**Enclosed machine tending cell with a six-axis robot arm**

**Who needs it**
- A production research group studies how robot drives wear in long unattended handling runs. It builds the cells for its own laboratories and partner workshops, 12 a year.
- The cell takes in loose steel discs, 11.5 mm across and 3 mm thick. It measures each one and sets it in a place of its own on a pallet. Staff take the pallets to the machines.

**In use**
- At least 120 discs in one unattended run.
- One person moves the pallets of a run in one trip.
- Staff can take out, measure and refit the motor and gearing of every arm axis with ordinary tools.
- The arm carries 5 kg on a tool face to ISO 9409-1-31.5-4-M5, so that the group can fit its own tools.
- A mains instrument of up to 500 W and a network cable plug in from outside with the guards shut.
- A person can walk in to set up, through at least 550 mm clear width.

**On site**
- With doors shut, no more than 3.5 m long, 2.1 m deep and 3.0 m high.
- No more than 1,100 kg.
- Indoor workshop. The concrete floor may be drilled, and falls by up to 8 mm across the cell.
- Supply: 230 V single-phase, fused at 16 A. The cell itself takes 2 kW at most.
- Air: 6 bar through a DN 7.2 plug nipple.
- Robot cell safety to ISO 10218-2.

**Cost and making**
- Parts and labour under €90,000 a cell.
- The maker has a general machine-building workshop. Its usual suppliers cover moulding, forging, casting, stamping, extrusion, machining, sheet metal, printing, gears, electronics and coating.

---

**What the brief really fixes**

Three demands shape the cell: 120 discs without help, 5 kg at the flange, and drives that staff can open. The last one settles whether to buy the arm. A bought arm saves work, but its joints are closed units. I build the arm from frameless motors and catalogue reducers, so every drive can be unscrewed with hex keys.

**Five bays, with the arm behind them**

The stations stand on a row of five 600 mm modules, 3,000 mm long. Putting the arm in the row would need a sixth bay. With lock lever and hatch handle that makes about 3,745 mm, over the 3.5 m limit. The arm therefore stands on its own pedestal behind the row, and the floor around it serves as the walk-in space.

A cabin that the arm could not touch would be safer. The wrist centre reaches 696 mm from J1 and a held pallet ends 508 mm further out, so it would be 2.4 m deep. The limit is 2.1 m. I keep the cabin at 1,700 mm and let the controller's safety board hold arm and pallet 100 mm off the panes. At 400°/s the end of a held pallet does 1.2 × 7.0 = 8.4 m/s and travels over a metre in 0.3 s of braking. The board therefore also caps the speed near the panes to suit the measured stopping distance, which costs cycle time.

**Moving the pallet instead of the disc**

The arm could pick up each disc, but it would need a second tool beside the pallet gripper. Instead it holds the pallet and steps its pockets under a fixed chute.

A bowl feeder fills a milled rail with a groove 12 mm wide and 4 mm deep. A cover closes it, so two discs can't stack. Two escapement pins 19 mm apart release one disc at a time: the first disc's centre lies about 7 mm behind the gate, the second's 11.5 mm further back, beside the holding pin. A belt carries the disc past the gauging head to the chute.

A pallet has 18 pockets, 24 mm across and 4 mm deep. Eight pallets in the magazine hold 144 discs. Each disc lies 1 mm below the face, so filled pallets can be stacked in the trolley. The pallets are routed from 8 mm acetal.

In the magazine two teeth 5 mm high hold each pallet by its notches, with 0.3 mm of play either way. The arm lifts the pallet 7 mm to clear them, within the 12 mm free above.

**Reach and torque**

The links are 280 mm and 315 mm, with a 100 mm elbow offset, which gives 610 mm between the J2 and J5 axes. The top magazine slot needs 587 mm, so this sets the arm's length.

Link masses are estimates: upper arm 11 kg, elbow 8, forearm 6, wrist 2. The cases below have the arm stretched level and 5 kg at the flange.

- J1 carries no gravity load. The inertia is 11×0.23² + 8×0.37² + 6×0.53² + 2×0.74² + 5×0.78² ≈ 7.5 kg m². The 178 N m peak reaches 400°/s in about 0.3 s, not counting the inertia of the turret and of the motor's own rotor.
- J2 needs (11×0.14 + 8×0.28 + 6×0.45 + 2×0.65 + 5×0.70) × 9.81 ≈ 111 N m and has 143 N m rated.
- J3 needs (6×0.17 + 2×0.37 + 5×0.42) × 9.81 ≈ 38 N m and has 76 N m.
- J5 needs about 5 N m, and so does J4 with the wrist bent sideways. Each has 19 N m.
- J6 has 12 N m, which holds 5 kg up to 240 mm off its axis.

Three motor sizes cover this: 750 W on J2, 400 W on J1 and J3, and 100 W on the rest. The strain wave reducers run at 80:1, and at 50:1 on J6. J5 at 450°/s turns its motor at 75 × 80 = 6,000 rpm, exactly its rating.

**Joints that take tilting**

J1 and J4 each have a crossed roller ring beside the reducer's own bearing. Two bearings on one axis can fight each other, so the standing race has 0.1 mm of play, lies between ground shims and is clamped last. J2, J3 and J5 have a ball bearing on a hollow trunnion opposite the reducer, so the links are held on both sides.

A J5 motor in line with its reducer would reach 131 mm from the forearm's middle. I put it inside the forearm with a 1:1 belt, and the cover ends at 92 mm. The pulleys are 135 mm apart and need 270 + 144 = 414 mm of belt. The stock belt is 420 mm, and an eccentric idler takes up the rest.

**Cast links, printed covers**

The seven structural links are sand cast in A356, then machined at the seats. Milling the turret from solid would start with a block of 273 × 216 × 234 mm, or 37 kg, most of it swarf. That goes against the cost aim, and twelve sets a year don't pay for die-casting tools. The shape follows from casting: drafted sides, 2.5 mm blends, and walls mostly of 8 to 13 mm, with 14 mm at the large side seats of turret and elbow. The seven covers are nylon, sintered in powder, because moulds would not pay either.

**Gripping the pallet**

Two milled fingers hold 35 mm of the pallet's bevelled long edges in V-grooves, and a pin enters a notch so that it can't slide out. A filled pallet weighs about 0.45 kg and overhangs the grip by some 120 mm. On the 30° flanks this pushes each finger open with roughly 15 N. The gripper closes with 240 N, and its spring alone gives 70 N if air fails. That compares them at rest: what braking from full speed adds is to be worked out, and the hold on the spring alone tested. Gripper and full pallet stay under 2 kg.

**Pedestal, frames and cabin**

The pedestal is a welded 200 × 200 × 8 mm steel column. Under J2's 300 N m peak its top moves 300,000 × 800² / (2 × 210,000 × 3.78×10⁷) ≈ 0.01 mm. Four floor anchors hold it. It is levelled apart from the modules and tied to them through slots with 10 mm of travel each way, which suits the sloping floor.

The modules are welded from 50 × 50 × 3 mm tube. A 3 mm wall gives an M6 screw only three threads, so rivet nuts carry the screws. The decks are 20 mm aluminium plate. In steel of that thickness, five would add 185 kg and take the cell past 1,100 kg.

The cabin is 40 mm aluminium profile, sawn and tapped, with 5 mm polycarbonate panes and 6 mm laminate panels. The panels have 4 mm to grow at the sides and top.

**Wiring, air and stopping**

The harness runs inside the arm, through guard tubes in the hollow J1 and J4 motors. Clamps at both ends spread the twist. J4's tube is the worse of the two: 160° over about 166 mm, or 1° a millimetre. The runs through the trunnions of J2, J3 and J5 are much shorter and have no clamps, so their life is to be tested. Gripper hoses pass J6 outside, in one loose turn.

At a stop the arm brakes on its motors. Half a second later two contactors cut drives, feeders and conveyor and dump the air. Only then do the guards unlock.

Controller 1,500 W, 24 V supply 240 W and feeders 95 W make 1,835 W before losses. The service socket shares the cell's 13 A breaker. At 2 kW the cell draws 8.7 A, so about 4 A is left for instruments.

**Building and servicing it**

Frames are welded, coated, fitted out and coupled. The pedestal is anchored, and the arm goes together from the base outward, with motors built on the bench. Stations follow, then walls, doors and trolley. Apart from J5's motor, a drive comes out only once its joint is parted, and at J1 and J4 the ring must then be centred and clamped again. J1's clamp screws are reached from under the base, so the arm must first be lifted off its pedestal. A hoist must carry it, and must also hold the links, 27 kg beyond J2, before a joint is parted.

**Check against the brief**

- Discs in a run: met by count, 144. Reach to all eight pallets and 18 pockets is still to be tested.
- Pallets in one trip: met; eight stack 64 mm high in the trolley's upper bin.
- Drives open to staff: missed. Screws hold every motor and reducer, but at J1 and J4 the harness must be unthreaded first, and the hubs are pressed on the motor shafts. They must slide on and be held by screwed clamp rings instead. Only 3 mm is free in front of the hubs at J1 and J3, so the rings' room is to be worked out, as is their grip at peak torque. The harness needs plugs that pass the guard tubes' bores, 16 mm at J1 and 9 mm at J4; they are still to be chosen.
- 5 kg on the ISO face: static torque met on every axis with the load centred at the flange. Bearing life and J5 at full speed are to be tested.
- Instruments and network: met, with sockets on the cabinet door; 500 W takes 2.2 A of the 4 A left.
- Doorway: the width is met, 617 mm between the door stop and the hinges, but a safe way in is missed. The threshold is a step 95 mm high, which people will trip over; its rail must stop short of the doorway, with the door's posts anchored to the floor instead. How the anchors clear the posts' levelling feet is to be worked out. The mains lead comes out beside the cabinet, but the pendant's still crosses the floor there and needs another way.
- Size: met, about 3,145 × 1,890 × 2,705 mm over handles, push bar and signal tower.
- Mass: to be weighed. The estimate is 1,000 kg, or about 1,031 kg with roof panes, which leaves only 69 kg.
- Floor: met, 10 mm of adjustment.
- Supply: 230 V met; 2 kW to be measured. Air at 6 bar: met, through a DN 7.2 plug nipple into a service unit made for 10 bar.
- ISO 10218-2: missed while the roof is open. Stopping distances and the panes are also to be tested, and the risk assessment and the safety functions' performance levels are to be worked out.
- €90,000: not costed; parts and labour must be priced before release. Sand castings, printed covers, sawn profile and shared motor sizes serve it.

The roof is open, and guarding relies on the controller's limits. A pallet lost at speed could fly out, so 5 mm polycarbonate panes must close the roof. They add 3.0 × 1.7 m × 6 kg/m² ≈ 31 kg and must be screwed down, to come off only for the hoist. How they are fixed round the signal tower and its lead is to be worked out.

I accept some weak spots. Refilling the bowl through the hatch stops the cell. The wide pockets leave a disc 6 mm of freedom all round, so whoever loads the machine must find it. Measured rejects are recorded but not sorted out.

**A fast arm under an open roof**

The model that follows has no roof panes, no clear doorway, no clamp rings on its hubs and no harness plugs that pass both guard tubes. All four hold up the cell's release, and so does the stopping distance, which must be measured before the speed cap can be set.

design.py (build123d, millimetres) builds the pieces and their assembly, and ends with product, the parts list, where each made piece names the folder of its shop programs. Its other words: bodies: what moves as one, the first standing still; joins: how the copies of a body hold; joints: a tree, each at 0 in the pose drawn; couples: gears, screws, belts and cables; cables: drawn only; order: each copy with the way it comes from, and how far; show: about six seconds of the product at work; yearly: how many are made in a year; spec: the ratings, loads, sizes and flows of such a product; drives: what moves each axis; tools: tool points with their payload. Part 1 of 7:

FILE: design.py
"""Enclosed machine tending cell with a six-axis arm.

x runs from the long front to the rear, y from the door end to the feeder end, z up.
"""

import functools
import math
from types import SimpleNamespace as Sizes

from build123d import *


# ---------------------------------------------------------------- materials and finishes
S235, DC01, C45, ALLOY_STEEL, STAINLESS = "mild steel S235", "steel DC01", "steel C45", "alloy steel 42CrMo4", "stainless steel 304"
ALU, EXTRUDED, ALU_SHEET, A356 = "aluminium 6061-T6", "aluminium 6063-T6", "aluminium 5052-H32", "aluminium A356"
ACETAL = "acetal (POM)"
ORANGE, GREY, CREAM, RED = "#e8861a paint", "#bfc0c2 paint", "#f2dc96 paint", "#8e1414 paint"
DARK, LINER, SILVER, AMBER = "#3b3a38 paint", "#8a8b88 paint", "#c6c7cb anodised aluminium", "#f09a00 clear"
BLACK, RUBBER, STEEL, BLACKENED = "black plastic", "black rubber", "steel", "blackened steel"

# ---------------------------------------------------------------- metric threads
PITCH = {2.5: 0.45, 3: 0.5, 4: 0.7, 5: 0.8, 6: 1, 8: 1.25, 10: 1.5, 12: 1.75}
TAP_DRILL = {2.5: 2.05, 3: 2.5, 4: 3.3, 5: 4.2, 6: 5, 8: 6.8, 10: 8.5, 12: 10.2}
CLEAR = {2.5: 2.9, 3: 3.4, 4: 4.5, 5: 5.5, 6: 6.6, 8: 9, 10: 11, 12: 13.5}
CAP_HEAD = {2.5: (4.5, 2), 3: (5.5, 2.5), 4: (7, 3), 5: (8.5, 4), 6: (10, 5), 8: (13, 6), 10: (16, 8), 12: (18, 10)}  # across, key
BUTTON_HEAD = {3: (5.7, 1.65, 2), 4: (7.6, 2.2, 2.5), 5: (9.5, 2.75, 3), 6: (10.5, 3.3, 4), 8: (14, 4.4, 5)}  # across, high, key
LEAD_IN = 0.5  # chamfer at the mouth of every seat
CAST_BLEND = 2.5  # radius in the corners of castings

# ---------------------------------------------------------------- parts list, places and order of assembly
PIECES, PLACES, BODIES = {}, {}, {"cell": []}
JOINS, JOINTS, COUPLES, DRIVES, CABLES, ORDER = [], [], [], [], [], []


def listed(name, each, entry):
    """Enters a piece, or one for each size of a family, in the parts list."""
    def enter(build):
        for key in each or [None]:
            PIECES[name.format(key)] = {word: value(key) if callable(value) else value for word, value in entry.items()}
        return functools.cache(build)
    return enter


def made(name, material, finish, each=None, **more):
    return listed(name, each, dict(folder=lambda key: name.format(key).lower().replace(" ", "_"), material=material, finish=finish, **more))


def bought(name, what, finish, grams, each=None, **more):
    return listed(name, each, dict(bought=what, finish=finish, grams=grams, **more))


def fit(name, places, body="cell"):
    """Notes where copies of a piece sit and which body carries them; gives their names."""
    places = [places] if isinstance(places, Location) else list(places)
    before = PLACES.setdefault(name, [])
    names = [f"{name}-{len(before) + k + 1}" for k in range(len(places))]
    before += places
    BODIES.setdefault(body, []).extend(names)
    return names


def placed(piece, name):
    return [at * piece for at in PLACES[name]]


def join(kind, first, second):
    JOINS.extend([a, b, kind] for a in first for b in second)


def point(at, x=0, y=0, z=0):
    return [round(v, 3) for v in (at * Pos(x, y, z)).position]


def way(at, x=0, y=0, z=0):
    return [round(v, 6) for v in (at * Pos(x, y, z)).position - at.position]


def put(copies, side=None, travel=80):
    return {"put": copies, "from": list(side), "travel": travel} if side else {"put": copies}


def group(name, steps):
    """Steps that are done on the bench; gives the name by which the result is put in."""
    ORDER.append({"group": name, "steps": steps})
    return ["@" + name]


def screws(d, length, places, body="cell", head="Cap", travel=None, path=None):
    """One step that drives a screw at each place, along its -z. Those in the arm, the doors and the feeders are set with medium thread lock."""
    name, norm = f"{head} screw M{d}x{length}", {"Cap": "ISO4762", "Button": "ISO7380"}[head]
    PIECES[name] = {"bought": f"{norm} M{d}x{length}"}
    names = fit(name, places, body)
    return {"put": names, "path": path} if path else put(names, way(places[0], z=1), travel or length + 5)


def thread(at, d, depth, male=False):
    return {"male": male, "d": d, "pitch": PITCH[d], "from": point(at), "to": point(at, z=-depth)}


# ---------------------------------------------------------------- features
# A hole's place has its z pointing out of the material. These turn z toward each side.
UP, DOWN = Rot(0, 0, 0), Rot(180, 0, 0)
TO_X, FROM_X, TO_Y, FROM_Y = Rot(0, 90, 0), Rot(0, -90, 0), Rot(-90, 0, 0), Rot(90, 0, 0)
HANGING, STANDING = (Align.CENTER, Align.CENTER, Align.MAX), (Align.CENTER, Align.CENTER, Align.MIN)


def ring(at, circle, count, start=0):
    return [at * Rot(0, 0, start + 360 * k / count) * Pos(circle / 2, 0, 0) for k in range(count)]


def spots(at, points):
    return [at * Pos(*p) for p in points]


def corners(x, y):
    return [(-x, -y), (x, -y), (x, y), (-x, y)]


def moved(at, places, z=0):
    return [at * p * Pos(0, 0, z) for p in places]


def holes(places, d, depth):
    with Locations(*places):
        Cylinder(d / 2, depth, align=HANGING, mode=Mode.SUBTRACT)


def tapped(places, d, depth):
    """Blind threads: the tap drill runs three pitches deeper."""
    holes(places, d, depth)
    holes(places, TAP_DRILL[d], depth + math.ceil(3 * PITCH[d]))


def pin_holes(places, d, depth):
    """Blind reamed holes, which end in the drill's point."""
    holes(places, d, depth)
    with Locations(*moved(UP, places, -depth)):
        Cone(0.05 * d, d / 2, 0.27 * d, align=HANGING, mode=Mode.SUBTRACT)


def block(x, y, z, mode=Mode.ADD):
    with Locations((sum(x) / 2, sum(y) / 2, sum(z) / 2)):
        Box(abs(x[1] - x[0]), abs(y[1] - y[0]), abs(z[1] - z[0]), mode=mode)


def boss(places, d, height):
    with Locations(*places):
        Cylinder(d / 2, height, align=STANDING)


def shape(points):
    """A face through the points; a third number chamfers that corner, or rounds it if it is negative."""
    line, rounds = [], []
    for before, here, after in zip([points[-1], *points], points, [*points[1:], points[0]]):
        p, cut = Vector(*here[:2]), here[2] if len(here) > 2 else 0
        line += [p + (Vector(*q[:2]) - p).normalized() * cut for q in (before, after)] if cut > 0 else [p]
        rounds += [(p, -cut)] * (cut < 0)
    face = Face(Wire.make_polygon(line))
    for p, radius in rounds:
        face = face.fillet_2d(radius, [face.vertices().sort_by_distance(p)[0]])
    return face if face.normal_at().Z > 0 else -face


def turned(profile, at=UP, mode=Mode.ADD):
    """Revolves (radius, z) points about the z of a place."""
    add(at * Solid.revolve(Plane.XZ * shape(profile), 360, Axis.Z), mode=mode)


def sleeve(outer, inner, z0, z1, mode=Mode.ADD):
    turned([(inner / 2, z0), (outer / 2, z0), (outer / 2, z1), (inner / 2, z1)], mode=mode)


def seat(at, steps):
    """A stepped bore of (diameter, depth) steps, each with its lead-in."""
    profile, top = [(0, 0)], 0
    for d, depth in steps:
        profile += [(d / 2 + LEAD_IN, -top), (d / 2, -top - LEAD_IN), (d / 2, -depth)]
        top = depth
    turned([*profile, (0, -top)], at, Mode.SUBTRACT)


def wrapped(circles):
    """The outline that a cord takes anticlockwise round (x, y, radius) circles; it passes inside those of negative radius."""
    runs = []
    for (x0, y0, r0), (x1, y1, r1) in zip(circles, [*circles[1:], circles[0]]):
        heading = math.atan2(y1 - y0, x1 - x0) - math.asin((r1 - r0) / math.hypot(x1 - x0, y1 - y0))
        out = Vector(math.sin(heading), -math.cos(heading))
        runs.append((Vector(x0, y0) + out * r0, Vector(x1, y1) + out * r1))
    edges = []
    for (a, b), (c, _) in zip(runs, [*runs[1:], runs[0]]):
        edges += [Edge.make_line(a, b), Edge.make_tangent_arc(b, (b - a).normalized(), c)]
    return Wire(edges)


def inset(circles, by):
    return [(x, y, r - by) for x, y, r in circles]


def across(y):
    """The plane of a link's side view, at y."""
    return Plane.XZ.offset(-y)


def slab(circles, y0, y1, edge, draft=1.5, round_both=False):
    """A side view drawn out from y0 to y1 with draft, its far edge rounded; with round_both, to either side of y0."""
    lean = abs(y1 - y0) * math.tan(math.radians(draft))
    levels = [(2 * y0 - y1, lean)] * round_both + [(y0, 0), (y1, lean)]
    solid = Solid.make_loft([across(y) * wrapped(inset(circles, by)) for y, by in levels], ruled=True)
    rims = [e for e in solid.edges() if e.bounding_box().size.Y < 0.01 and abs(e.center().Y - y0) > 0.01]
    return solid.fillet(edge, rims) if edge else solid


def blended(part, core=False, where=lambda middle: True):
    """Rounds the inside corners of a casting's skin, or the outside corners of its core."""
    solid, beside, creases = part.solid(), {}, []
    for face in solid.faces():
        for edge in face.edges():
            beside.setdefault(edge, []).append(face)
    for edge, faces in beside.items():
        middle = edge @ 0.5
        first, last = (face.normal_at(middle) for face in (faces[0], faces[-1]))
        if first.get_angle(last) > 25 and solid.is_inside(middle + (first - last).normalized() * 0.3) != core and where(middle):
            creases.append(edge)
    return solid.fillet(CAST_BLEND, creases)


def make_cap_screw(d, length):
    across_head, key = CAP_HEAD[d]
    with BuildPart() as screw:
        turned([(0, -length), (d / 2, -length, d / 10), (d / 2, 0), (across_head / 2, 0), (across_head / 2, d, d / 10), (0, d)])
        with BuildSketch(Plane.XY.offset(d)):
            RegularPolygon(key / 2, 6, major_radius=False)
        extrude(amount=-0.55 * d, mode=Mode.SUBTRACT)
    return screw.part


INSERT_D, INSERT_LONG = 6, 7
PIECES["Thread insert"] = {"bought": "INSERT M5x7"}


def make_thread_insert():
    with BuildPart() as insert:
        sleeve(INSERT_D, 5, -INSERT_LONG, 0)
    return insert.part


def inserts(host, places, body="cell"):
    """One step that melts brass threads into a nylon piece."""
    names = fit("Thread insert", places, body)
    join("press", names, host)  # knurled and melted in
    return put(names, way(places[0], z=1), 15)


def make_button_screw(d, length):
    across_head, high, key = BUTTON_HEAD[d]
    with BuildPart() as screw:
        turned([(0, -length), (d / 2, -length, d / 10), (d / 2, 0), (across_head / 2, 0), (across_head / 2, 0.2 * high), (0.39 * across_head, 0.65 * high), (0.64 * key, high), (0, high)])
        with BuildSketch(Plane.XY.offset(high)):
            RegularPolygon(key / 2, 6, major_radius=False)
        extrude(amount=-0.6 * high, mode=Mode.SUBTRACT)
    return screw.part


# ================================================================ servo motors and reducers
# A drive stands on the face where motor and reducer meet; z points to the output.
# Bore, outside, width, grams. The last two are crossed roller rings, which bear a tilting moment.
BEARINGS = {"6802": (15, 24, 5, 7), "6805": (25, 37, 7, 22), "6807": (35, 47, 7, 29), "6908": (40, 62, 12, 112), "8005": (80, 91, 5, 50), "13008": (130, 146, 8, 180)}
SEALS = {"10x14": (10, 14, 3), "15x21": (15, 21, 3), "17x23": (17, 23, 3), "18x24": (18, 24, 3), "25x32": (25, 32, 4)}  # shaft, seat, width
SPIGOT, PILOT_PLAY, GLUE_GAP, BOND, HUB_SEAT = 2.5, 0.04, 0.06, 0.02, 4
TIGHT, JOURNAL_TIGHT, SLIP, FLOAT = 0.03, 0.01, 0.02, 0.3  # ground hub seats and journals; side and end play of a bearing that floats
SOCKET_HIGH, PLUG_DEEP, EAR, BUSH_PLAY = 3.8, 3, 0.8, 0.2
LEAD_ANGLE, SIGNAL_ANGLE, EARTH_ANGLE, EARTH_INSET, EARTH_THREAD = -25, 45, 135, 6, 8  # round the motor's back: power socket, encoder plug, earth screw
SOCKET_EAR, COVER_THREAD, COVER_OPENING = Pos(-10, 11, 0), 7.7, 2.5  # the socket's screw; threads in the encoder's case; how much wider than the shaft's bore it is open
RING_FLOAT, SHIM = 0.1, 1  # play of a crossed roller ring's standing race until it is clamped; thickness of its shims


def motor_sizes(**given):
    m = Sizes(**given)
    m.journal, outside, m.width, _ = BEARINGS[m.bearing]
    m.seat = outside + BOND
    m.end = m.journal - 1  # nose and tail, under the journals
    m.front = -m.lip - m.width
    m.iron = m.front - m.gap - m.turns
    m.rear = m.iron - m.stack - m.turns - m.slack
    m.mouth = m.rear - 3
    m.shield = m.mouth - m.plate
    m.brake = m.shield - m.brake_length
    m.encoder = m.brake - m.encoder_length
    m.ties = ring(UP, m.outside - m.tie_inset, 3, 60)
    m.lead, m.signal = (Pos((Rot(0, 0, angle) * Pos((m.stator + m.air_gap) / 4, 0, 0)).position) for angle in (LEAD_ANGLE, SIGNAL_ANGLE))
    m.earth = Rot(0, 0, EARTH_ANGLE) * Pos(m.outside / 2 - EARTH_INSET, 0, m.brake) * DOWN
    return m


LARGE = dict(bearing="6805", seal="25x32", tube_seal="18x24", bore=20, barrel=28, lip=3, gap=2, turns=5, stack=26, slack=7, plate=8, brake_length=18, encoder_length=12, flange=8, nose=20,
             tie=3, tie_length=45, tie_inset=7, lead_hole=7, clamp_circle=56)
MOTORS = {  # cord: the lead's diameter
    750: motor_sizes(**LARGE, outside=104, rim=138, pilot_play=0.14, stator=90, air_gap=55, reducer=32, torque=2.4, cord=5, grams=(880, 330, 620, 150)),
    400: motor_sizes(**LARGE, outside=82, rim=107, pilot_play=PILOT_PLAY, stator=68, air_gap=39, reducer=25, torque=1.3, cord=4.5, grams=(540, 105, 390, 105)),
    100: motor_sizes(bearing="6802", seal="15x21", tube_seal="10x14", bore=11.5, barrel=18, lip=2, gap=1, turns=3, stack=18, slack=1, plate=5, brake_length=12, encoder_length=8, flange=6, nose=15,
                     tie=2.5, tie_length=30, tie_inset=5, lead_hole=4.5, clamp_circle=46, outside=52, rim=BEARINGS["8005"][0] - RING_FLOAT, pilot_play=PILOT_PLAY, stator=42, air_gap=24, reducer=17, torque=0.35, cord=3.5,
                     grams=(135, 22, 110, 32)),
}
SHAFTS = {25: MOTORS[400], 15: MOTORS[100]}  # by journal; the 750 W motor shares the larger
REDUCERS = {  # flange, pilot, bolt circle and length are those of the CSG-2UH units
    32: Sizes(outside=138, case=113, circle=125, screw=6, count=12, flange=12, length=57, register=90, gear=80, output=80, out_circle=55, out_screw=8, out_count=8, out_depth=16, thick=24, bore=18.1, motor=750, grams=(1850, 1000, 350)),
    25: Sizes(outside=107, case=86, circle=96, screw=5, count=10, flange=10, length=46, register=67, gear=63, output=63, out_circle=42, out_screw=6, out_count=8, out_depth=14, thick=20, bore=18.1, motor=400, grams=(880, 450, 170)),
    17: Sizes(outside=79, case=63, circle=71, screw=4, count=8, flange=8, length=37, register=48, gear=44, output=40, out_circle=31.5, out_screw=5, out_count=4, out_depth=9, thick=12, bore=10.1, motor=100, grams=(440, 165, 75)),
}
DOWEL, DOWEL_PROUD, DOWEL_SHANK_LONG = 5, 6, 10  # a pin clocks each link on its output flange
GEARS = {"32x80": (32, 80), "25x80": (25, 80), "17x80": (17, 80), "17x50": (17, 50)}  # size, ratio
SERVOS = {}  # by axis: link, place and sizes of its motor


def case_holes(size, at=UP):
    r = REDUCERS[size]
    return ring(at, r.circle, r.count, 180 / r.count)


def output_holes(size, at=UP):
    r = REDUCERS[size]
    return ring(at, r.out_circle, r.out_count, 180 / r.out_count)


def dowel_hole(size, at=UP):
    return at * Pos(-REDUCERS[size].out_circle / 2, 0, 0)


def bearing_name(key):
    sizes = "{} x {} x {}".format(*BEARINGS[key])
    return f"BEARING {key}" if key in ("6802", "6805") else f"crossed roller ring {key}, one-piece rings, {sizes}" if key in ("8005", "13008") else f"ball bearing {key}-2RS, {sizes}"


@bought("Bearing {} inner ring", bearing_name, STEEL, lambda key: round(0.35 * BEARINGS[key][3]), each=BEARINGS)
def make_inner_ring(key):
    bore, outside, width, _ = BEARINGS[key]
    with BuildPart() as race:
        sleeve(bore + 0.32 * (outside - bore), bore, 0, width)
        sleeve(outside, bore + 0.32 * (outside - bore) - 1.5, width / 2 - 1.05, width / 2 + 1.05, Mode.SUBTRACT)  # raceway
    return race.part


@bought("Bearing {} outer ring", bearing_name, STEEL, lambda key: round(0.65 * BEARINGS[key][3]), each=BEARINGS)
def make_outer_ring(key):
    bore, outside, width, _ = BEARINGS[key]
    inner, lip = bore / 2 + 0.16 * (outside - bore) + 0.05, outside / 2 - 0.16 * (outside - bore)
    with BuildPart() as race:
        turned([(inner, 0.3), (lip, 0.3), (lip, 0), (outside / 2, 0), (outside / 2, width), (lip, width), (lip, width - 0.3), (inner, width - 0.3)])
        sleeve(2 * inner + 1, 2 * inner - 1.5, width / 2 - 1, width / 2 + 1)
    return race.part


def bearing(key, at, shaft, inner_body, housing, outer_body):
    """A ball bearing. The outer ring slides in and is bonded with a compound that can be pulled apart. The inner ring is pressed on a shaft; with none given it floats, opposite a reducer's own bearing."""
    inner, outer = fit(f"Bearing {key} inner ring", at, inner_body), fit(f"Bearing {key} outer ring", at, outer_body)
    join("press", inner, shaft)
    join("glue", outer, housing)
    return inner + outer


def roller_ring(key, at, inner_body, outer_body):
    """A crossed roller ring. Each race is held between a shoulder and a bolted clamp ring. The turning race's seat is cut 0.03 mm shallower than the race measures.
    The standing race lies between two shims, which set it level with the reducer's own bearing and give it the same nip; it centres itself as the joint is turned, and is clamped last."""
    return fit(f"Bearing {key} inner ring", at, inner_body) + fit(f"Bearing {key} outer ring", at, outer_body)


SHIMS = {"80x83.5": (80, 83.5), "141x146": (141, 146)}


@bought("Shim ring {}", lambda key: "ground shim ring {} x {} x {}, from a set in steps of 0.02".format(*SHIMS[key], SHIM), STEEL, lambda key: round(SHIMS[key][1] ** 2 / 2400, 1), each=SHIMS)
def make_shim_ring(key):
    bore, outside = SHIMS[key]
    with BuildPart() as shim:
        sleeve(outside - 0.1, bore + 0.1, 0, SHIM)
    return shim.part


@bought("Shaft seal {}", lambda key: "radial shaft seal {} x {} x {}, NBR".format(*SEALS[key]), RUBBER, lambda key: round(SEALS[key][1] ** 2 / 350, 1), each=SEALS, material="rubber NBR")
def make_shaft_seal(key):
    shaft, outside, width = SEALS[key]
    lip, rim = shaft / 2 - 0.2, outside / 2 + 0.1
    with BuildPart() as seal:
        turned([(rim, 0), (rim, -width), (lip + 0.9, -width), (lip, -1.2), (lip, -0.7), (lip + 0.6, -0.7), (lip + 1.2, 1 - width), (rim - 0.8, 1 - width), (rim - 0.8, 0)])
    return seal.part


def shaft_seal(key, at, host, body):
    """One step that presses a seal in, flush with its seat's mouth, the lip toward the grease."""
    seal = fit(f"Shaft seal {key}", at, body)
    join("press", seal, host)
    return put(seal, way(at, z=1), 30)


def sealed_bore(key, bearing_seat, lip):
    """From a bearing's shoulder forward through a seal's seat to the face of a spigot."""
    _, outside, width = SEALS[key]
    return [(bearing_seat / 2, -lip), (outside / 2 - 0.75, -lip), (outside / 2 - 0.75, SPIGOT - width), (outside / 2, SPIGOT - width), (outside / 2, SPIGOT, 0.3)]


@made("Motor housing {} W", ALU, "#26272a anodised aluminium", each=MOTORS)
def make_motor_housing(watts):
    m = MOTORS[watts]
    r = REDUCERS[m.reducer]
    spigot, pilot, bore, shoulder = (r.register - PILOT_PLAY) / 2, (m.outside - m.pilot_play) / 2, (m.stator + GLUE_GAP) / 2, m.stator / 2 - 1.5
    with BuildPart() as housing:
        turned([(spigot, SPIGOT, LEAD_IN), (spigot, 0), (m.rim / 2, 0, 0.3), (m.rim / 2, -m.flange), (pilot, -m.flange), (pilot, m.mouth, LEAD_IN),
                (bore, m.mouth, LEAD_IN), (bore, m.iron), (shoulder, m.iron), (shoulder, m.front), (m.seat / 2, m.front, LEAD_IN), *sealed_bore(m.seal, m.seat, m.lip)])
        holes(case_holes(m.reducer), CLEAR[r.screw], m.flange)
        tapped([Pos(0, 0, m.mouth) * p * DOWN for p in m.ties], m.tie, 9)
    return housing.part


@made("End shield {} W", ALU, "#26272a anodised aluminium", each=MOTORS)
def make_end_shield(watts):
    m = MOTORS[watts]
    pilot, floor = (m.stator + GLUE_GAP - PILOT_PLAY) / 2, m.rear - m.width - FLOAT  # the front bearing alone sets the shaft
    with BuildPart() as shield:
        turned([(m.seat / 2, m.rear, LEAD_IN), (pilot, m.rear, LEAD_IN), (pilot, m.mouth), (m.outside / 2 - 0.2, m.mouth), (m.outside / 2 - 0.2, m.shield),
                (m.seat / 2 - 1.2, m.shield), (m.seat / 2 - 1.2, floor), (m.seat / 2, floor)])
        holes(moved(UP, m.ties, m.mouth), CLEAR[m.tie], m.plate)
        holes(moved(UP, [m.lead], m.rear), m.lead_hole, m.rear - m.shield)
    return shield.part


@made("Rotor shaft {} mm", ALLOY_STEEL, STEEL, each=SHAFTS)
def make_rotor_shaft(journal):
    m = SHAFTS[journal]
    tail, hub, race = m.encoder + 3, (m.end + TIGHT) / 2, (journal + JOURNAL_TIGHT) / 2
    with BuildPart() as shaft:
        turned([(m.bore / 2, m.nose), (hub, m.nose, 0.3), (hub, HUB_SEAT), (race, HUB_SEAT, 0.2), (race, m.front), (m.barrel / 2, m.front, 0.3),
                (m.barrel / 2, m.rear, 0.3), (race, m.rear), (race, m.shield - 1, 0.2), (hub, m.shield - 1), (hub, tail, 0.3), (m.bore / 2, tail)])
    return shaft.part


@bought("Stator {} W", lambda w: f"frameless servo motor {w} W 200 V, {MOTORS[w].torque} N m, 6000 rpm, {MOTORS[w].stator} mm", "copper", lambda w: MOTORS[w].grams[0], each=MOTORS)
def make_stator(watts):
    m = MOTORS[watts]
    with BuildPart() as stator:
        sleeve(m.stator, m.air_gap, m.iron - m.stack, m.iron)
        sleeve(m.stator - 5, m.air_gap + 2, m.iron - m.stack - m.turns, m.iron + m.turns)
    return stator.part


@bought("Rotor {} W", lambda w: PIECES[f"Stator {w} W"]["bought"], BLACKENED, lambda w: MOTORS[w].grams[1], each=MOTORS)
def make_rotor(watts):
    m = MOTORS[watts]
    with BuildPart() as magnets:
        sleeve(m.air_gap - 1, m.barrel + GLUE_GAP, m.iron - m.stack, m.iron)
    return magnets.part


@bought("Brake {} W", lambda w: f"spring-applied holding brake 24 V 6 W, {MOTORS[w].torque} N m", "zinc steel", lambda w: MOTORS[w].grams[2], each=MOTORS,
        threads=lambda w: [thread(MOTORS[w].earth, 4, EARTH_THREAD)])
def make_brake(watts):
    m = MOTORS[watts]
    with BuildPart() as brake:
        sleeve(m.outside - 0.4, m.end + 6, m.brake, m.shield)
        sleeve(m.air_gap + 3, m.end, m.shield - 5.2, m.shield - 2.8, Mode.SUBTRACT)
        holes(moved(UP, m.ties, m.shield), CLEAR[m.tie], m.brake_length)
        holes(moved(UP, [m.lead], m.shield), m.lead_hole, m.brake_length)
        holes([m.earth], 4, EARTH_THREAD)
    return brake.part


@bought("Brake disc {} W", lambda w: PIECES[f"Brake {w} W"]["bought"], BLACKENED, lambda w: MOTORS[w].grams[2] // 14, each=MOTORS)
def make_brake_disc(watts):
    m = MOTORS[watts]
    with BuildPart() as disc:
        sleeve(m.end + 5, m.end, m.shield - 9, m.shield - 1)
        sleeve(m.air_gap + 2, m.end + 4, m.shield - 5, m.shield - 3)
    return disc.part


def on_back(m, spot):
    return Pos(0, 0, m.encoder) * spot * DOWN


def keyed_socket(at, d):
    boss([at], d + 2, SOCKET_HIGH)
    holes([at * Pos(0, 0, SOCKET_HIGH)], d, PLUG_DEEP)
    add(at * Solid.make_box(1.5, 1.2, PLUG_DEEP, Plane((d / 2 - 1, -0.6, SOCKET_HIGH - PLUG_DEEP))))


def cover_threads(m):
    """For the power socket and for a harness clamp."""
    return [on_back(m, m.lead) * SOCKET_EAR, *ring(on_back(m, UP), m.clamp_circle, 2, 90)]


@bought("Encoder {} W", lambda w: f"absolute encoder 17 bit 5 V, serial bus, with a battery pin of 3.6 V, hollow shaft, die-cast aluminium case {MOTORS[w].outside} mm", "aluminium",
        lambda w: MOTORS[w].grams[3], each=MOTORS, material="aluminium A380", threads=lambda w: [thread(p, 3, COVER_THREAD) for p in cover_threads(MOTORS[w])])
def make_encoder(watts):
    m = MOTORS[watts]
    with BuildPart() as case:
        sleeve(m.outside - 0.4, m.bore + COVER_OPENING, m.encoder, m.brake)
        sleeve(m.air_gap + 3, 0, m.encoder + 2, m.brake, Mode.SUBTRACT)
        keyed_socket(on_back(m, m.signal), ENCODER_PLUG)
        holes(moved(UP, m.ties, m.brake), CLEAR[m.tie], m.encoder_length)
        holes(moved(UP, [m.lead], m.brake), m.lead_hole, m.encoder_length)
        holes(cover_threads(m), 3, COVER_THREAD)
        add(m.earth * Solid.make_box(12, 17.5, m.encoder_length, Plane((-4.5, -12.5, 0))), mode=Mode.SUBTRACT)  # leaves the brake's steel back bare for the earth lug
    return case.part


@bought("Code disc {} W", lambda w: PIECES[f"Encoder {w} W"]["bought"], "chrome", 8, each=MOTORS)
def make_code_disc(watts):
    m = MOTORS[watts]
    with BuildPart() as disc:
        sleeve(m.end + 4, m.end + TIGHT + GLUE_GAP, m.encoder + 3, m.brake - 0.5)
        sleeve(m.air_gap + 2, m.end + 3, m.encoder + 3, m.encoder + 4)
    return disc.part


# The crimped contacts of all plugs are clicked in after the harness is threaded.
ENCODER_PLUG = 7  # diameter of its insert


@bought("Encoder plug", f"keyed angled plug {ENCODER_PLUG} mm, 6 poles, 30 V, latching", BLACK, 3)
def make_encoder_plug():
    d = ENCODER_PLUG
    with BuildPart() as plug:
        boss([Pos(0, 0, SOCKET_HIGH - PLUG_DEEP)], d, PLUG_DEEP)
        block((d / 2 - 1.1, d), (-0.7, 0.7), (0, SOCKET_HIGH), Mode.SUBTRACT)
        extrude(Pos(0, 0, SOCKET_HIGH) * shape([(-d, -d / 2 - 1), (d / 2 + 1, -d / 2 - 1, -3), (d / 2 + 1, d / 2 + 1, -3), (-d, d / 2 + 1)]), d - 1, dir=(0, 0, 1))
    return plug.part


# Winding, brake and earth share a connector with the sizes of a six-pole Mini-Fit: two rows at 4.2 mm pitch, each contact in a tube of its own.
POLE_PITCH, POLE_TUBE, MATED, SOCKET_LONG, PLUG_LONG, POWER_THICK, POWER_WIDE = 4.2, 3.6, 10, 24, 10, 10, 14
POLES = [(row * POLE_PITCH / 2, column * POLE_PITCH) for row in (-1, 1) for column in (-1, 0, 1)]
MOTOR_CONNECTOR = f"6 poles at {POLE_PITCH} mm pitch, keyed, latching, 600 V 9 A"
SOCKET_KINDS = {"Straight": Pos(0, 0, EAR), "Angled": Pos(7, 0, EAR + POWER_THICK / 2) * FROM_X}  # the way in which it points, from its foot


@bought("Motor plug", f"plug, {MOTOR_CONNECTOR}", "#e9e6da plastic", 5, material="PA6 V0")
def make_motor_plug():
    with BuildPart() as plug:
        block((-POWER_THICK / 2, POWER_THICK / 2), (-POWER_WIDE / 2, POWER_WIDE / 2), (SOCKET_LONG, SOCKET_LONG + PLUG_LONG))
        with Locations(*[(x, y, SOCKET_LONG) for x, y in POLES]):
            Box(POLE_TUBE, POLE_TUBE, MATED, align=HANGING)
        block((POWER_THICK / 2, POWER_THICK / 2 + 1.5), (-2, 2), (SOCKET_LONG + 1, SOCKET_LONG + 3))
        block((POWER_THICK / 2 + 1.5, POWER_THICK / 2 + 2.8), (-2, 2), (SOCKET_LONG - 6, SOCKET_LONG + 8))  # latch
    return plug.part


@bought("{} motor socket", lambda kind: f"{kind.lower()} socket on a steel foot, {MOTOR_CONNECTOR}", "#e9e6da plastic", 7, each=SOCKET_KINDS)
def make_motor_socket(kind):
    at, ear = SOCKET_KINDS[kind], SOCKET_EAR.position
    with BuildPart() as socket:
        extrude(Face(wrapped([(0, 0, 4.5), (ear.X, ear.Y, 3.2)])), EAR, dir=(0, 0, 1))
        with Locations(at):
            Box(POWER_THICK, POWER_WIDE, SOCKET_LONG, align=STANDING)
        with Locations(at * Pos(POWER_THICK / 2 + 0.5, 0, SOCKET_LONG - 3)):
            Box(1, 3, 2)  # catch
        with Locations(*spots(at * Pos(0, 0, SOCKET_LONG), POLES)):
            Box(POLE_TUBE, POLE_TUBE, MATED, align=HANGING, mode=Mode.SUBTRACT)
        holes([Pos(0, 0, EAR)], MOTORS[750].cord + BUSH_PLAY, EAR)
        holes([SOCKET_EAR * Pos(0, 0, EAR)], CLEAR[3], EAR)
    return socket.part


POWER_PLUGS = {}  # by axis: the place of the plug's back


def motor_connector(name, kind, at, body):
    """A socket screwed down by its foot, and the harness's plug in it; gives the steps."""
    mated = at * SOCKET_KINDS[kind]
    socket, plug = fit(f"{kind} motor socket", at, body), fit("Motor plug", mated, body)
    join("press", plug, socket)  # it latches
    POWER_PLUGS[name] = mated * Pos(0, 0, SOCKET_LONG + PLUG_LONG)
    return [put(group(f"{name} connector", [put(socket), put(plug, way(mated, z=1), 20)]), way(at, z=1), 15), screws(3, 8, [at * SOCKET_EAR * Pos(0, 0, EAR)], body, "Button", travel=40)]


BUSHES = {m.lead_hole: m for m in (MOTORS[750], MOTORS[100])}


@bought("Lead bush {} mm", lambda d: f"cable grommet sleeve {d} x {BUSHES[d].cord + BUSH_PLAY}", RUBBER, 0.3, each=BUSHES, material="silicone")
def make_lead_bush(d):
    with BuildPart() as bush:
        sleeve(d + 0.3, BUSHES[d].cord + BUSH_PLAY, BUSHES[d].shield - BUSHES[d].rear, 0)
    return bush.part


DRIVER_WAY = 14  # lets the driver of an M8 screw through
CAPS, CAP_LONG = sorted({DRIVER_WAY, *(m.bore for m in MOTORS.values()), *(r.bore for r in REDUCERS.values())}), 5


@bought("Sealing cap {} mm", lambda d: f"sealing cap for a {d} mm bore, NBR", RUBBER, 1, each=CAPS, material="rubber NBR")
def make_sealing_cap(d):
    with BuildPart() as cap:
        turned([(0, -CAP_LONG), (d / 2 + 0.2, -CAP_LONG, 0.5), (d / 2 + 0.2, 0), (d / 2 - 1, 0), (d / 2 - 1, 1 - CAP_LONG), (0, 1 - CAP_LONG)])
    return cap.part


def sealing_cap(d, at, host, body):
    """One step that shuts a bore which no cable uses."""
    cap = fit(f"Sealing cap {d} mm", at, body)
    join("press", cap, host)
    return put(cap, way(at, z=1), 15)


def gear_name(key):
    return "strain wave reducer unit size {}, ratio {}:1, with crossed roller bearing and lip seal".format(*GEARS[key])


def gear(key):
    return REDUCERS[GEARS[key][0]]


@bought("Reducer case {}", gear_name, STEEL, lambda key: gear(key).grams[0], each=GEARS)
def make_reducer_case(key):
    r = gear(key)
    bore, race = r.gear / 2 + 0.05, r.length - 4 - r.thick / 3
    with BuildPart() as case:
        turned([(bore, 3), (r.register / 2, 3), (r.register / 2, 0), (r.outside / 2, 0), (r.outside / 2, r.flange), (r.case / 2 - 0.02, r.flange), (r.case / 2 - 0.02, r.length - 4, LEAD_IN),
                (bore, r.length - 4), (bore, race + 2.05), (bore + 2.05, race), (bore, race - 2.05)])
        holes(case_holes(GEARS[key][0], Pos(0, 0, r.flange)), CLEAR[r.screw], r.flange)
    return case.part


def output_threads(key):
    r = gear(key)
    return [thread(p, r.out_screw, r.out_depth) for p in output_holes(GEARS[key][0], Pos(0, 0, r.length))]


# Size 17 carries the tool face of ISO 9409-1-31.5-4-M5.
@bought("Output flange {}", gear_name, STEEL, lambda key: gear(key).grams[1], each=GEARS, threads=output_threads)
def make_output_flange(key):
    r, face = gear(key), Pos(0, 0, gear(key).length)
    spigot, rim, race = r.output / 2 - 0.01, r.gear / 2 - 0.01, r.length - 4 - r.thick / 3
    step = [(spigot, r.length - 4), (rim, r.length - 4)] * (spigot < rim)
    with BuildPart() as flange:
        turned([(r.bore / 2, r.length), (spigot, r.length, LEAD_IN), *step, (rim, race + 2), (rim + 2, race), (rim, race - 2), (rim, HUB_SEAT), (rim - 1, HUB_SEAT),
                (rim - 1, r.length - r.thick), (r.bore / 2, r.length - r.thick)])
        holes(output_holes(GEARS[key][0], face), r.out_screw, r.out_depth)
        holes([dowel_hole(GEARS[key][0], face)], DOWEL, DOWEL_PROUD + 0.2)
        if GEARS[key][0] == 17:
            holes([face], 20, 5)
    return flange.part


@bought("Wave generator {}", gear_name, BLACKENED, lambda key: gear(key).grams[2], each=GEARS)
def make_wave_generator(key):
    r = gear(key)
    m = MOTORS[r.motor]
    with BuildPart() as cam:
        sleeve(r.gear - 2.2, m.end, HUB_SEAT, m.nose)
        sleeve(m.end + 6, m.end, m.nose, m.nose + SEALS[m.tube_seal][2])  # the hub takes the ram, and the seal of a guard tube
    return cam.part


DOWEL_HEAD, DOWEL_SHANK = DOWEL - 0.01, DOWEL + 0.02  # the head slides into the flange, the shank is pressed into the link


def diamond(d):
    """Relieves a pin's head along x, so that it bears on two lands a quarter of its diameter wide."""
    for hand in (-1, 1):
        extrude(shape([(hand * x * d, y * d) for x, y in ((0.12, -0.5), (0.38, 0), (0.12, 0.5), (0.6, 0.5), (0.6, -0.5))]), DOWEL_PROUD, dir=(0, 0, 1), mode=Mode.SUBTRACT)


@bought("Flange dowel", "diamond locating pin 5 x 16, hardened, head g6, shank p6", STEEL, 2)
def make_flange_dowel():
    with BuildPart() as pin:
        turned([(0, 0), (DOWEL_HEAD / 2, 0, 0.5), (DOWEL_HEAD / 2, DOWEL_PROUD), (DOWEL_SHANK / 2, DOWEL_PROUD), (DOWEL_SHANK / 2, DOWEL_PROUD + DOWEL_SHANK_LONG, 0.5), (0, DOWEL_PROUD + DOWEL_SHANK_LONG)])
        diamond(DOWEL)
    return pin.part


def doweled(link, body, *pins):
    """A link with a pin pressed in at each place, whose z points into the link; gives its group."""
    steps = [put(link)]
    for at in pins:
        dowel = fit("Flange dowel", at * Pos(0, 0, -DOWEL_PROUD), body)
        join("press", dowel, link)
        steps.append(put(dowel, way(at, z=-1), 15))
    return group(link[0], steps)


# The harness passes the hollow shafts of J1 and J4 in a smooth guard tube, by outside diameter. A flanged gland carries each end of the tube and covers its edge with a flared lip.
# The gland's clamp holds the harness, so that it twists evenly along the tube, stands still in both lips, and pulls on no plug or splice.
GUARD_TUBES = {18: Sizes(wall=1, length=165, proud=4, bundle=15, motor=MOTORS[400]), 10: Sizes(wall=0.5, length=112, proud=2, bundle=8.2, motor=MOTORS[100])}
FLARE, GLAND_FOOT, GLAND_EAR, GLAND_CLAMP = 2.4, 3, 5, (25, 33)


def gland_seat(d):
    return GUARD_TUBES[d].motor.bore + COVER_OPENING


def clamp_feet(d, at):
    return ring(at, GUARD_TUBES[d].motor.clamp_circle, 2, 90)


@bought("Harness gland {} mm", lambda d: f"flanged cable gland for a {d} mm tube, with flared mouth and rubber-lined strain relief clamp for {GUARD_TUBES[d].bundle:.0f} mm", "#e9e9e4 plastic",
        lambda d: d // 2, each=GUARD_TUBES, material=ACETAL)
def make_harness_gland(d):  # its clamp is drawn shut on the harness
    g, (low, high), wide = GUARD_TUBES[d], GLAND_CLAMP, CAP_HEAD[3][0]
    shank, run, lip, end, r, span = gland_seat(d) / 2 - SLIP, d / 2 + 0.1, d / 2 - g.wall - 0.1, g.proud + 0.5, g.bundle / 2, g.motor.clamp_circle
    with BuildPart() as gland:
        boss(clamp_feet(d, UP), wide, GLAND_EAR)
        pad(wide, span, GLAND_FOOT, GLAND_EAR)
        pad(wide, span - 7, GLAND_EAR, low + 3)
        pad(wide, span - 11, GLAND_EAR, low, mode=Mode.SUBTRACT)
        holes([Pos(0, 0, GLAND_EAR)], 2 * shank, GLAND_EAR)
        turned([(run, -2, 0.3), (shank, -2, 0.3), (shank, 0), (shank + 1, 0), (shank + 1, end + 4), (lip, end + 4, -FLARE), (lip, end, -0.3), (run, end)])
        boss([Pos(0, 0, low)], 2 * r + 7, high - low)
        turned([(0, low), (r + 1, low), (r, low + 1), (r, high - 1), (r + 1, high), (0, high)], mode=Mode.SUBTRACT)
        holes(clamp_feet(d, Pos(0, 0, GLAND_EAR)), CLEAR[3], GLAND_EAR)
    return gland.part


def harness_gland(d, at, body, path=None):
    """On the face that the harness leaves; gives the steps."""
    gland, feet_at = fit(f"Harness gland {d} mm", at, body), clamp_feet(d, at * Pos(0, 0, GLAND_EAR))
    return [{"put": gland, "path": path} if path else put(gland, way(at, z=1), 20), screws(3, 10, feet_at, body, travel=GLAND_CLAMP[1], path=path)]


def motor(watts, at, link, rotor, hub, socket, tube=None):
    """Builds one motor on the bench; gives its group, stator, magnets and housing. socket: the kind on its back, None for a flying lead; tube: the guard tube that will pass through it.
    The hub goes on the nose while the shaft's bare tail stands on an anvil, and the brake disc on the tail while the nose does, so that no bearing feels the press.
    The tie screws clamp metal only, on faces that are left bare; the earth core has a screw of its own in the brake's steel body."""
    m, front, back = MOTORS[watts], way(at, z=1), way(at, z=-1)
    housing, stator, shield, brake, encoder = (fit(f"{part} {watts} W", at, link) for part in ("Motor housing", "Stator", "End shield", "Brake", "Encoder"))
    magnets, brake_disc, code_disc = (fit(f"{part} {watts} W", at, rotor) for part in ("Rotor", "Brake disc", "Code disc"))
    shaft, bush = fit(f"Rotor shaft {m.journal} mm", at, rotor), fit(f"Lead bush {m.lead_hole} mm", at * m.lead * Pos(0, 0, m.rear), link)
    signal_plug = fit("Encoder plug", at * on_back(m, m.signal), link)
    front_bearing = bearing(m.bearing, at * Pos(0, 0, m.front), shaft, rotor, housing, link)
    rear_bearing = bearing(m.bearing, at * Pos(0, 0, m.rear - m.width), shaft, rotor, shield, link)
    join("glue", stator, housing)
    join("glue", magnets + code_disc, shaft)
    join("press", hub + brake_disc, shaft)
    join("press", bush, shield)
    join("press", signal_plug, encoder)  # it latches
    if socket:
        outlet = motor_connector(rotor[:2], socket, at * on_back(m, m.lead), link)
    else:
        lining = fit(f"Lead bush {m.lead_hole} mm", at * m.lead * Pos(0, 0, m.brake), link)
        join("press", lining, encoder)
        outlet = [put(lining, back, 20)]
    core = group(rotor, [put(shaft), put(magnets, back, 110), put(front_bearing, front, 50), put(rear_bearing, back, 60)])
    whole = group(f"{rotor} motor", [put(housing), put(stator, back), put(core, back, 110), put(shield, back, 60), put(bush, back, 20), shaft_seal(m.seal, at * Pos(0, 0, SPIGOT), housing, link),
                                     put(hub, front, 30), put(brake + brake_disc, back, 50), *earthed(8, [at * m.earth], link, "Button"), put(encoder + code_disc, back, 30),
                                     screws(m.tie, m.tie_length, [at * on_back(m, p) for p in m.ties], link), *outlet, put(signal_plug, back, 15),
                                     *(harness_gland(tube, at * on_back(m, UP), link) if tube else [])])
    SERVOS[rotor[:2]] = (link, at, m)
    return Sizes(group=whole, stator=stator, magnets=magnets, shaft=shaft, housing=housing)


def spindle(name, link, at):
    JOINTS.append({"name": name, "type": "hinge", "on": link, "moves": name, "at": point(at), "axis": way(at, z=1)})


def axis(name, link, next_link, at, limits, pose, servo, rating):
    JOINTS.append({"name": name, "type": "hinge", "on": link, "moves": next_link, "at": point(at), "axis": way(at, z=1), "range": [end - pose for end in limits]})
    DRIVES.append({"joint": name, "by": servo.stator + servo.magnets, "rated": rating[0], "peak": rating[1], "speed": rating[2], "brake": True})


def drive(name, link, next_link, at, key, limits, pose, rating, screw_length, socket, tube=None, turn=0, every=1):
    """Motor and reducer in line, plugged into a link and screwed to it through every hole, or every second; turn points the motor's leads. Gives the steps and the output flange."""
    r, rotor, front = gear(key), f"{name} rotor", way(at, z=1)
    case, output, cam = fit(f"Reducer case {key}", at, link), fit(f"Output flange {key}", at, next_link), fit(f"Wave generator {key}", at, rotor)
    m, servo = MOTORS[r.motor], motor(r.motor, at * Rot(0, 0, turn), link, rotor, cam, socket, tube)
    axis(name, link, next_link, at * Pos(0, 0, r.length - 4 - r.thick / 3), limits, pose, servo, rating)
    spindle(rotor, link, at * Pos(0, 0, m.front))
    COUPLES.append({"follows": rotor, "drive": name, "ratio": -GEARS[key][1], "between": cam + output, "unit": True})
    # The grease is kept out of the hollow shaft by a seal on the guard tube, or by a cap.
    closure = shaft_seal(m.tube_seal, at * Pos(0, 0, m.nose + SEALS[m.tube_seal][2]), cam, rotor) if tube else sealing_cap(m.bore, at * Pos(0, 0, m.nose), servo.shaft, rotor)
    steps = [put(servo.group, front, 160), closure, put(case + output, front), screws(r.screw, screw_length, case_holes(GEARS[key][0], at * Pos(0, 0, r.flange))[::every], link)]
    if not tube:
        steps.append(sealing_cap(r.bore, at * Pos(0, 0, r.length - CAP_LONG), output, next_link))
    return steps, output


# ================================================================ the arm
ARM_X, ARM_Y, ARM_Z = 1210, 890, 840  # middle of the foot
SHOULDER_HEIGHT, SHOULDER_OFFSET, UPPER_ARM, ELBOW_OFFSET, FOREARM, WRIST = 350, 85, 280, 100, 315, 85
J2_POSE, J3_POSE, J5_POSE = -16, 65, 41  # J2 from upright, J3 from straight; the other axes stand at 0
J1_LIMITS, J2_LIMITS, J3_LIMITS, J4_LIMITS, J5_LIMITS, J6_LIMITS = (-170, 170), (-92, 135), (-107, 166), (-160, 160), (-120, 120), (-360, 360)
BASE_TURN = 135  # of the connector box against the turret
# Each link's own x runs forward or along it, y toward its driven side.
AT_TURRET = Pos(ARM_X, ARM_Y, ARM_Z) * Rot(0, 0, 90)
AT_BASE = AT_TURRET * Rot(0, 0, BASE_TURN)
SHOULDER = Pos(SHOULDER_OFFSET, 0, SHOULDER_HEIGHT)
AT_UPPER = AT_TURRET * SHOULDER * Rot(0, J2_POSE - 90, 0)
AT_ELBOW = AT_UPPER * Pos(UPPER_ARM, 0, 0) * Rot(0, J3_POSE, 0)
AT_FOREARM = AT_ELBOW * Pos(0, 0, ELBOW_OFFSET)
AT_WRIST = AT_FOREARM * Pos(FOREARM, 0, 0) * Rot(0, J5_POSE, 0)
AT_TOOL = AT_WRIST * Pos(WRIST, 0, 0) * TO_X
CAST_WALL, COVER_WALL = 9, 2.5  # the covers are bedded on a bead of silicone, which is not drawn
# Stops, by thread: diameter and height of the head, length of the thread. Each bears its drive's peak torque and a run-in at set-up speed;
# from working speed the controller's safety board brakes the axis before it gets there
STOP_PINS = {8: (14, 16, 10), 10: (15, 8, 14), 12: (18, 24, 18)}
# Each joint has two reamed holes that a mastering pin or a two-pin gauge finds when the axis stands at zero; J6 has the tool flange's pin hole
MASTER_HOLE, MASTER_DEEP = DOWEL, 5

# ---------------------------------------------------------------- base
BASE_D, BASE_TOP, BASE_FLANGE_D, BASE_DECK, FOOT_HIGH, FOOT_D, FOOT_BOLTS = 204, 215, 252, 181, 16, 232, corners(80, 80)
# J1's crossed roller ring. Its outer race is clamped by a ring that also holds the seal, and is screwed from under the deck.
J1_RING, J1_RING_AT, DECK_UNDER, WAIST_SEAL = BEARINGS["13008"], 196, BASE_DECK - 14, (140, 152, 7)
WAIST_CLAMP_D, WAIST_CLAMP_AT, WAIST_SCREWS = 176, J1_RING_AT + J1_RING[2] + SHIM, (162, 12, 15)  # circle, count, angle of the first
BASE_SEAT = (Pos(0, 0, BASE_TOP), [(WAIST_CLAMP_D, BASE_TOP - WAIST_CLAMP_AT), (J1_RING[1] + RING_FLOAT, BASE_TOP - J1_RING_AT + SHIM), (140, BASE_TOP - BASE_DECK), (82, BASE_TOP - DECK_UNDER)])  # clamp, ring, reducer, motor
BOX_FACE, BOX_MIDDLE, BOX_WIDE, BOX_HIGH = -122, 105, 116, 124  # connector box
AT_BOX = Location(Plane((BOX_FACE, 0, BOX_MIDDLE), x_dir=(0, -1, 0), z_dir=(-1, 0, 0)))
BOX_SCREWS = spots(AT_BOX, corners(50, 54))
STOP_RADIUS, STOP_LUG, DOG_ANGLE, FOOT_COLLAR = 122, 14, 45, 106
BASE_STOP = Rot(0, 0, DOG_ANGLE + 180 - BASE_TURN) * Pos(STOP_RADIUS, 0, BASE_TOP)
LIFTING_THREADS = [Rot(0, 0, angle) * Pos(117, 0, BASE_TOP) for angle in (0, 180, 270)]  # for the transport lugs; screws shut them
FOOT_DOWEL, FOOT_DOWELS = 8, [Rot(0, 0, angle) * Pos(104, 0, 0) for angle in (90, 270)]
J1_MASTER = 202  # angle of the mastering holes on the turret
BASE_MASTER = Rot(0, 0, J1_MASTER - BASE_TURN) * Pos(BASE_FLANGE_D / 2, 0, BASE_TOP - 6) * TO_X


def rounded_loft(at, levels):
    """A loft through (z, wide, high, corner) rectangles."""
    return Solid.make_loft([at * Pos(0, 0, z) * wrapped([(x, y, r) for x, y in corners(w / 2 - r, h / 2 - r)]) for z, w, h, r in levels], ruled=True)

@functools.cache
def base_skin():
    r, lobes = BASE_D / 2, [c for x, y in FOOT_BOLTS for c in ((x, y, 14), (0, 0, FOOT_D / 2))]
    with BuildPart() as skin:
        turned([(0, 0), (FOOT_D / 2 - 1, 0), (FOOT_D / 2 - 1, FOOT_HIGH), (FOOT_COLLAR, FOOT_HIGH), (FOOT_COLLAR, FOOT_HIGH + 4), (r, FOOT_HIGH + 8), (r, 192, -10), (BASE_FLANGE_D / 2, 201, -3), (BASE_FLANGE_D / 2, BASE_TOP), (0, BASE_TOP)])
        extrude(Face(wrapped(lobes)), FOOT_HIGH, dir=(0, 0, 1))
        add(rounded_loft(AT_BOX, [(-48, BOX_WIDE + 4, BOX_HIGH + 4, 12), (0, BOX_WIDE, BOX_HIGH, 10)]))
    with BuildPart() as lugged:
        add(blended(skin.part, where=lambda middle: middle.Z > FOOT_HIGH + 1))
        turned([(0, 0), (STOP_LUG, 0), (STOP_LUG, -24, -6), (0, -26)], BASE_STOP)
    return lugged.part.solid()


@functools.cache
def base_room():
    r = BASE_D / 2 - CAST_WALL
    with BuildPart() as room:
        turned([(0, -10), (r, -10), (r, DECK_UNDER, -5), (0, DECK_UNDER)])
        add(rounded_loft(AT_BOX, [(-62, BOX_WIDE - 22, BOX_HIGH - 22, 16), (10, BOX_WIDE - 22, BOX_HIGH - 22, 16)]))
    return room.part


@made("Base", A356, CREAM)
def make_base():
    with BuildPart() as base:
        add(base_skin())
        add(base_room(), mode=Mode.SUBTRACT)
        seat(*BASE_SEAT)
        holes(case_holes(25, Pos(0, 0, BASE_DECK)), 5, BASE_DECK - DECK_UNDER)
        holes(ring(Pos(0, 0, WAIST_CLAMP_AT), *WAIST_SCREWS), CLEAR[5], WAIST_CLAMP_AT - DECK_UNDER)
        holes(spots(Pos(0, 0, FOOT_HIGH), FOOT_BOLTS), CLEAR[8], FOOT_HIGH)
        tapped(BOX_SCREWS, 4, 9)
        holes(spots(Pos(0, 0, BASE_TOP), FOOT_BOLTS), DRIVER_WAY, 26)
        holes([BASE_STOP], 12, 26)
        holes(LIFTING_THREADS, 6, 20)
        pin_holes([at * DOWN for at in FOOT_DOWELS], FOOT_DOWEL, DOWEL_PROUD + 2)
        pin_holes([BASE_MASTER], MASTER_HOLE, MASTER_DEEP)
    return base.part


@made("Waist clamp ring", C45, BLACKENED)
def make_waist_clamp_ring():
    outer, lip, bore, thick = (WAIST_CLAMP_D - 2 * PILOT_PLAY) / 2, SHIMS["141x146"][0] / 2, WAIST_SEAL[1] / 2, BASE_TOP - WAIST_CLAMP_AT
    with BuildPart() as clamp:
        turned([(lip, 0), (outer, 0, LEAD_IN), (outer, thick, LEAD_IN), (bore, thick, LEAD_IN), (bore, thick - WAIST_SEAL[2]), (lip, thick - WAIST_SEAL[2])])
        holes(ring(Pos(0, 0, thick), *WAIST_SCREWS), 5, thick)
    return clamp.part


@bought("Waist seal", "radial lip seal {} x {} x {}, NBR".format(*WAIST_SEAL), RUBBER, 25, material="rubber NBR")
def make_waist_seal():
    lip, rim, width = WAIST_SEAL[0] / 2 - 0.3, WAIST_SEAL[1] / 2 + 0.15, WAIST_SEAL[2]
    with BuildPart() as seal:
        turned([(rim, 0), (rim, width), (lip + 1.6, width), (lip, 2.5), (lip, 1.5), (lip + 1.3, 1.5), (lip + 2.6, width - 1.5), (rim - 1.5, width - 1.5), (rim - 1.5, 0)])
    return seal.part


@bought("Stop pin M{}", lambda d: "stop pin M{}, steel 12.9, head {} x {} with polyurethane sleeve".format(d, *STOP_PINS[d]), BLACKENED, {8: 18, 10: 18, 12: 45}.get, each=STOP_PINS,
        threads=lambda d: [thread(UP, d, STOP_PINS[d][2], male=True)])
def make_stop_pin(d):
    head, high, long = STOP_PINS[d]
    with BuildPart() as pin:
        turned([(0, -long), (d / 2, -long, 0.8), (d / 2, 0), (head / 2, 0), (head / 2, high, 1), (0, high)])
        with BuildSketch(Plane.XY.offset(high)):
            RegularPolygon(3, 6, major_radius=False)
        extrude(amount=-4, mode=Mode.SUBTRACT)
    return pin.part


# ---------------------------------------------------------------- turret
HALF_WIDTH, SIDE_WALL, EDGE = 60, 14, 10  # of turret and elbow
RING_D, RING_BOTTOM, RING_TOP, SKIRT_BOTTOM, TURRET_FLOOR = 216, 217, 262, J1_RING_AT, 250
TURRET_BARREL, TURRET_HEEL = 80, (-76, 274, 12)
TURRET_SIDE = [(SHOULDER_OFFSET, SHOULDER_HEIGHT, TURRET_BARREL), TURRET_HEEL, (-76, 244, 12), (62, 244, 14)]
SLOPE = math.degrees(math.atan2(SHOULDER_HEIGHT - TURRET_HEEL[1], SHOULDER_OFFSET - TURRET_HEEL[0])
                     + math.asin((TURRET_BARREL - TURRET_HEEL[2]) / math.hypot(SHOULDER_HEIGHT - TURRET_HEEL[1], SHOULDER_OFFSET - TURRET_HEEL[0])))
AT_HATCH = SHOULDER * Rot(0, -SLOPE, 0) * Pos(-71, 0, TURRET_BARREL + 2)
HATCH_LONG, HATCH_WIDE, HATCH_SCREWS = 174, 92, [(x, y) for x in (-63, -13, 50) for y in (-38, 38)]  # the opening lies over all eight screws of J1
J2_FACE, J2_FAR = SHOULDER * Pos(0, HALF_WIDTH, 0) * TO_Y, SHOULDER * Pos(0, -HALF_WIDTH, 0) * FROM_Y
TRUNNION_SEAT = [(62 + BOND, 12), (56, SIDE_WALL)]  # bearing 6908
SKIRT_BORE, J1_OUTPUT = 112, BASE_DECK + MOTORS[400].flange + REDUCERS[25].length
SKIRT_SCREWS, SKIRT_CLAMP_D, SKIRT_CLAMP_THICK, J1_MOUTH = (121, 12, 15), 135, 5, Pos(0, 0, TURRET_FLOOR) * Rot(0, 0, -45)  # the clamp ring of the inner race; where the harness comes up
TURRET_SEATS = [(Pos(0, 0, SKIRT_BOTTOM) * DOWN, [(SKIRT_BORE, J1_OUTPUT - 2 - SKIRT_BOTTOM), (63, J1_OUTPUT - SKIRT_BOTTOM), (gland_seat(18), TURRET_FLOOR - SKIRT_BOTTOM)]),
                (J2_FACE, [(104, SIDE_WALL)]), (J2_FAR, TRUNNION_SEAT)]
SKIRT = [(J1_RING[0] - SLIP, J1_RING[2]), (WAIST_SEAL[0], RING_BOTTOM - SKIRT_BOTTOM)]  # diameter and height: bearing, seal
SKIRT_RELIEF = 3  # this chamfer keeps the shoulder to the inner race of ring 13008, clear of the outer one, and leads the seal's lip on
PIN_RADIUS, J2_PIN_ANGLE, J3_PIN_ANGLE = 46, 200, 150  # stop pins on the far side
J2_PIN = SHOULDER * Rot(0, J2_PIN_ANGLE - 90, 0) * Pos(PIN_RADIUS, -HALF_WIDTH, 0) * FROM_Y
TURRET_DOG = Rot(0, 0, DOG_ANGLE) * Pos(RING_D / 2, 0, RING_BOTTOM + 11) * TO_X
ARM_MASTER = (57, 21)  # from J2 and J3, along and across the upper arm
TURRET_MASTERS = [Rot(0, 0, J1_MASTER) * Pos(RING_D / 2, 0, RING_BOTTOM + 20) * TO_X, SHOULDER * Pos(-ARM_MASTER[1], -HALF_WIDTH, ARM_MASTER[0]) * FROM_Y]
J1_FLANGE = Pos(0, 0, TURRET_FLOOR) * Rot(0, 0, BASE_TURN)


def seat_bosses(*bosses):
    """Thickens a side wall round each (place, radius)."""
    for at, r in bosses:
        turned([(0, 0), (r + 4, 0), (r, -SIDE_WALL, -3), (0, -SIDE_WALL)], at, Mode.SUBTRACT)


@functools.cache
def turret_skin():
    r = RING_D / 2
    with BuildPart() as skin:
        turned([(0, RING_BOTTOM), (r, RING_BOTTOM), (r, RING_TOP - 4, -8), (50, RING_TOP + 4), (0, RING_TOP + 4)])
        add(slab(TURRET_SIDE, 0, HALF_WIDTH, EDGE - 1, round_both=True))
        add(rounded_loft(AT_HATCH, [(-8, HATCH_LONG + 2, HATCH_WIDE + 4, 14), (0, HATCH_LONG, HATCH_WIDE, 12)]))
    return blended(skin.part)


@functools.cache
def turret_room():
    with BuildPart() as room:
        add(slab(inset([TURRET_SIDE[0], (-73, 273, 15), (-73, 247, 15), (60, 247, 16)], CAST_WALL + 0.5), 0, HALF_WIDTH - 8, 4, round_both=True))
        seat_bosses((J2_FACE, 70), (J2_FAR, 40), (J2_PIN, 11))
        turned([(0, RING_BOTTOM + CAST_WALL), (RING_D / 2 - CAST_WALL, RING_BOTTOM + CAST_WALL, -5), (RING_D / 2 - CAST_WALL, TURRET_FLOOR + 1, -5), (0, TURRET_FLOOR + 1)])
        turned([(0, RING_BOTTOM), (67, RING_BOTTOM), (65, TURRET_FLOOR, -10), (0, TURRET_FLOOR)], mode=Mode.SUBTRACT)
        seat_bosses((TURRET_DOG * Pos(0, 0, -5), 10), (TURRET_DOG * Pos(0, 0, -13), 7))
        add(rounded_loft(AT_HATCH, [(-20, HATCH_LONG - 24, HATCH_WIDE - 32, 12), (10, HATCH_LONG - 24, HATCH_WIDE - 32, 12)]))
    return blended(room.part, core=True)


@made("Turret", A356, CREAM)
def make_turret():
    (journal, step), (land, high) = SKIRT
    with BuildPart() as turret:
        add(turret_skin())
        turned([(0, 0), (journal / 2, 0, LEAD_IN), (journal / 2, step), (land / 2, step, SKIRT_RELIEF), (land / 2, high), (0, high)], Pos(0, 0, SKIRT_BOTTOM))
        add(turret_room(), mode=Mode.SUBTRACT)
        for at, steps in TURRET_SEATS:
            seat(at, steps)
        holes(output_holes(25, J1_FLANGE), CLEAR[6], 16)
        holes([dowel_hole(25, J1_FLANGE)], DOWEL, 16)
        holes(clamp_feet(18, J1_MOUTH), 3, TURRET_FLOOR - J1_OUTPUT)
        tapped(ring(Pos(0, 0, SKIRT_BOTTOM) * DOWN, *SKIRT_SCREWS), 4, 17)
        pin_holes(TURRET_MASTERS, MASTER_HOLE, MASTER_DEEP)
        holes(case_holes(32, J2_FACE), 6, SIDE_WALL)
        holes([J2_PIN], 10, SIDE_WALL)
        holes(spots(AT_HATCH, HATCH_SCREWS), 4, 14)
        holes([TURRET_DOG], 12, 28)
    return turret.part


@made("Skirt clamp ring", C45, BLACKENED)
def make_skirt_clamp_ring():
    bore, pilot, outer = REDUCERS[25].outside / 2 + 1, SKIRT_BORE / 2 - PILOT_PLAY, SKIRT_CLAMP_D / 2
    with BuildPart() as clamp:
        turned([(bore, -SKIRT_CLAMP_THICK, 0.3), (outer, -SKIRT_CLAMP_THICK, LEAD_IN), (outer, 0), (pilot, 0), (pilot, 2, 0.3), (bore, 2)])
        holes(ring(UP, *SKIRT_SCREWS), CLEAR[4], SKIRT_CLAMP_THICK)
    return clamp.part
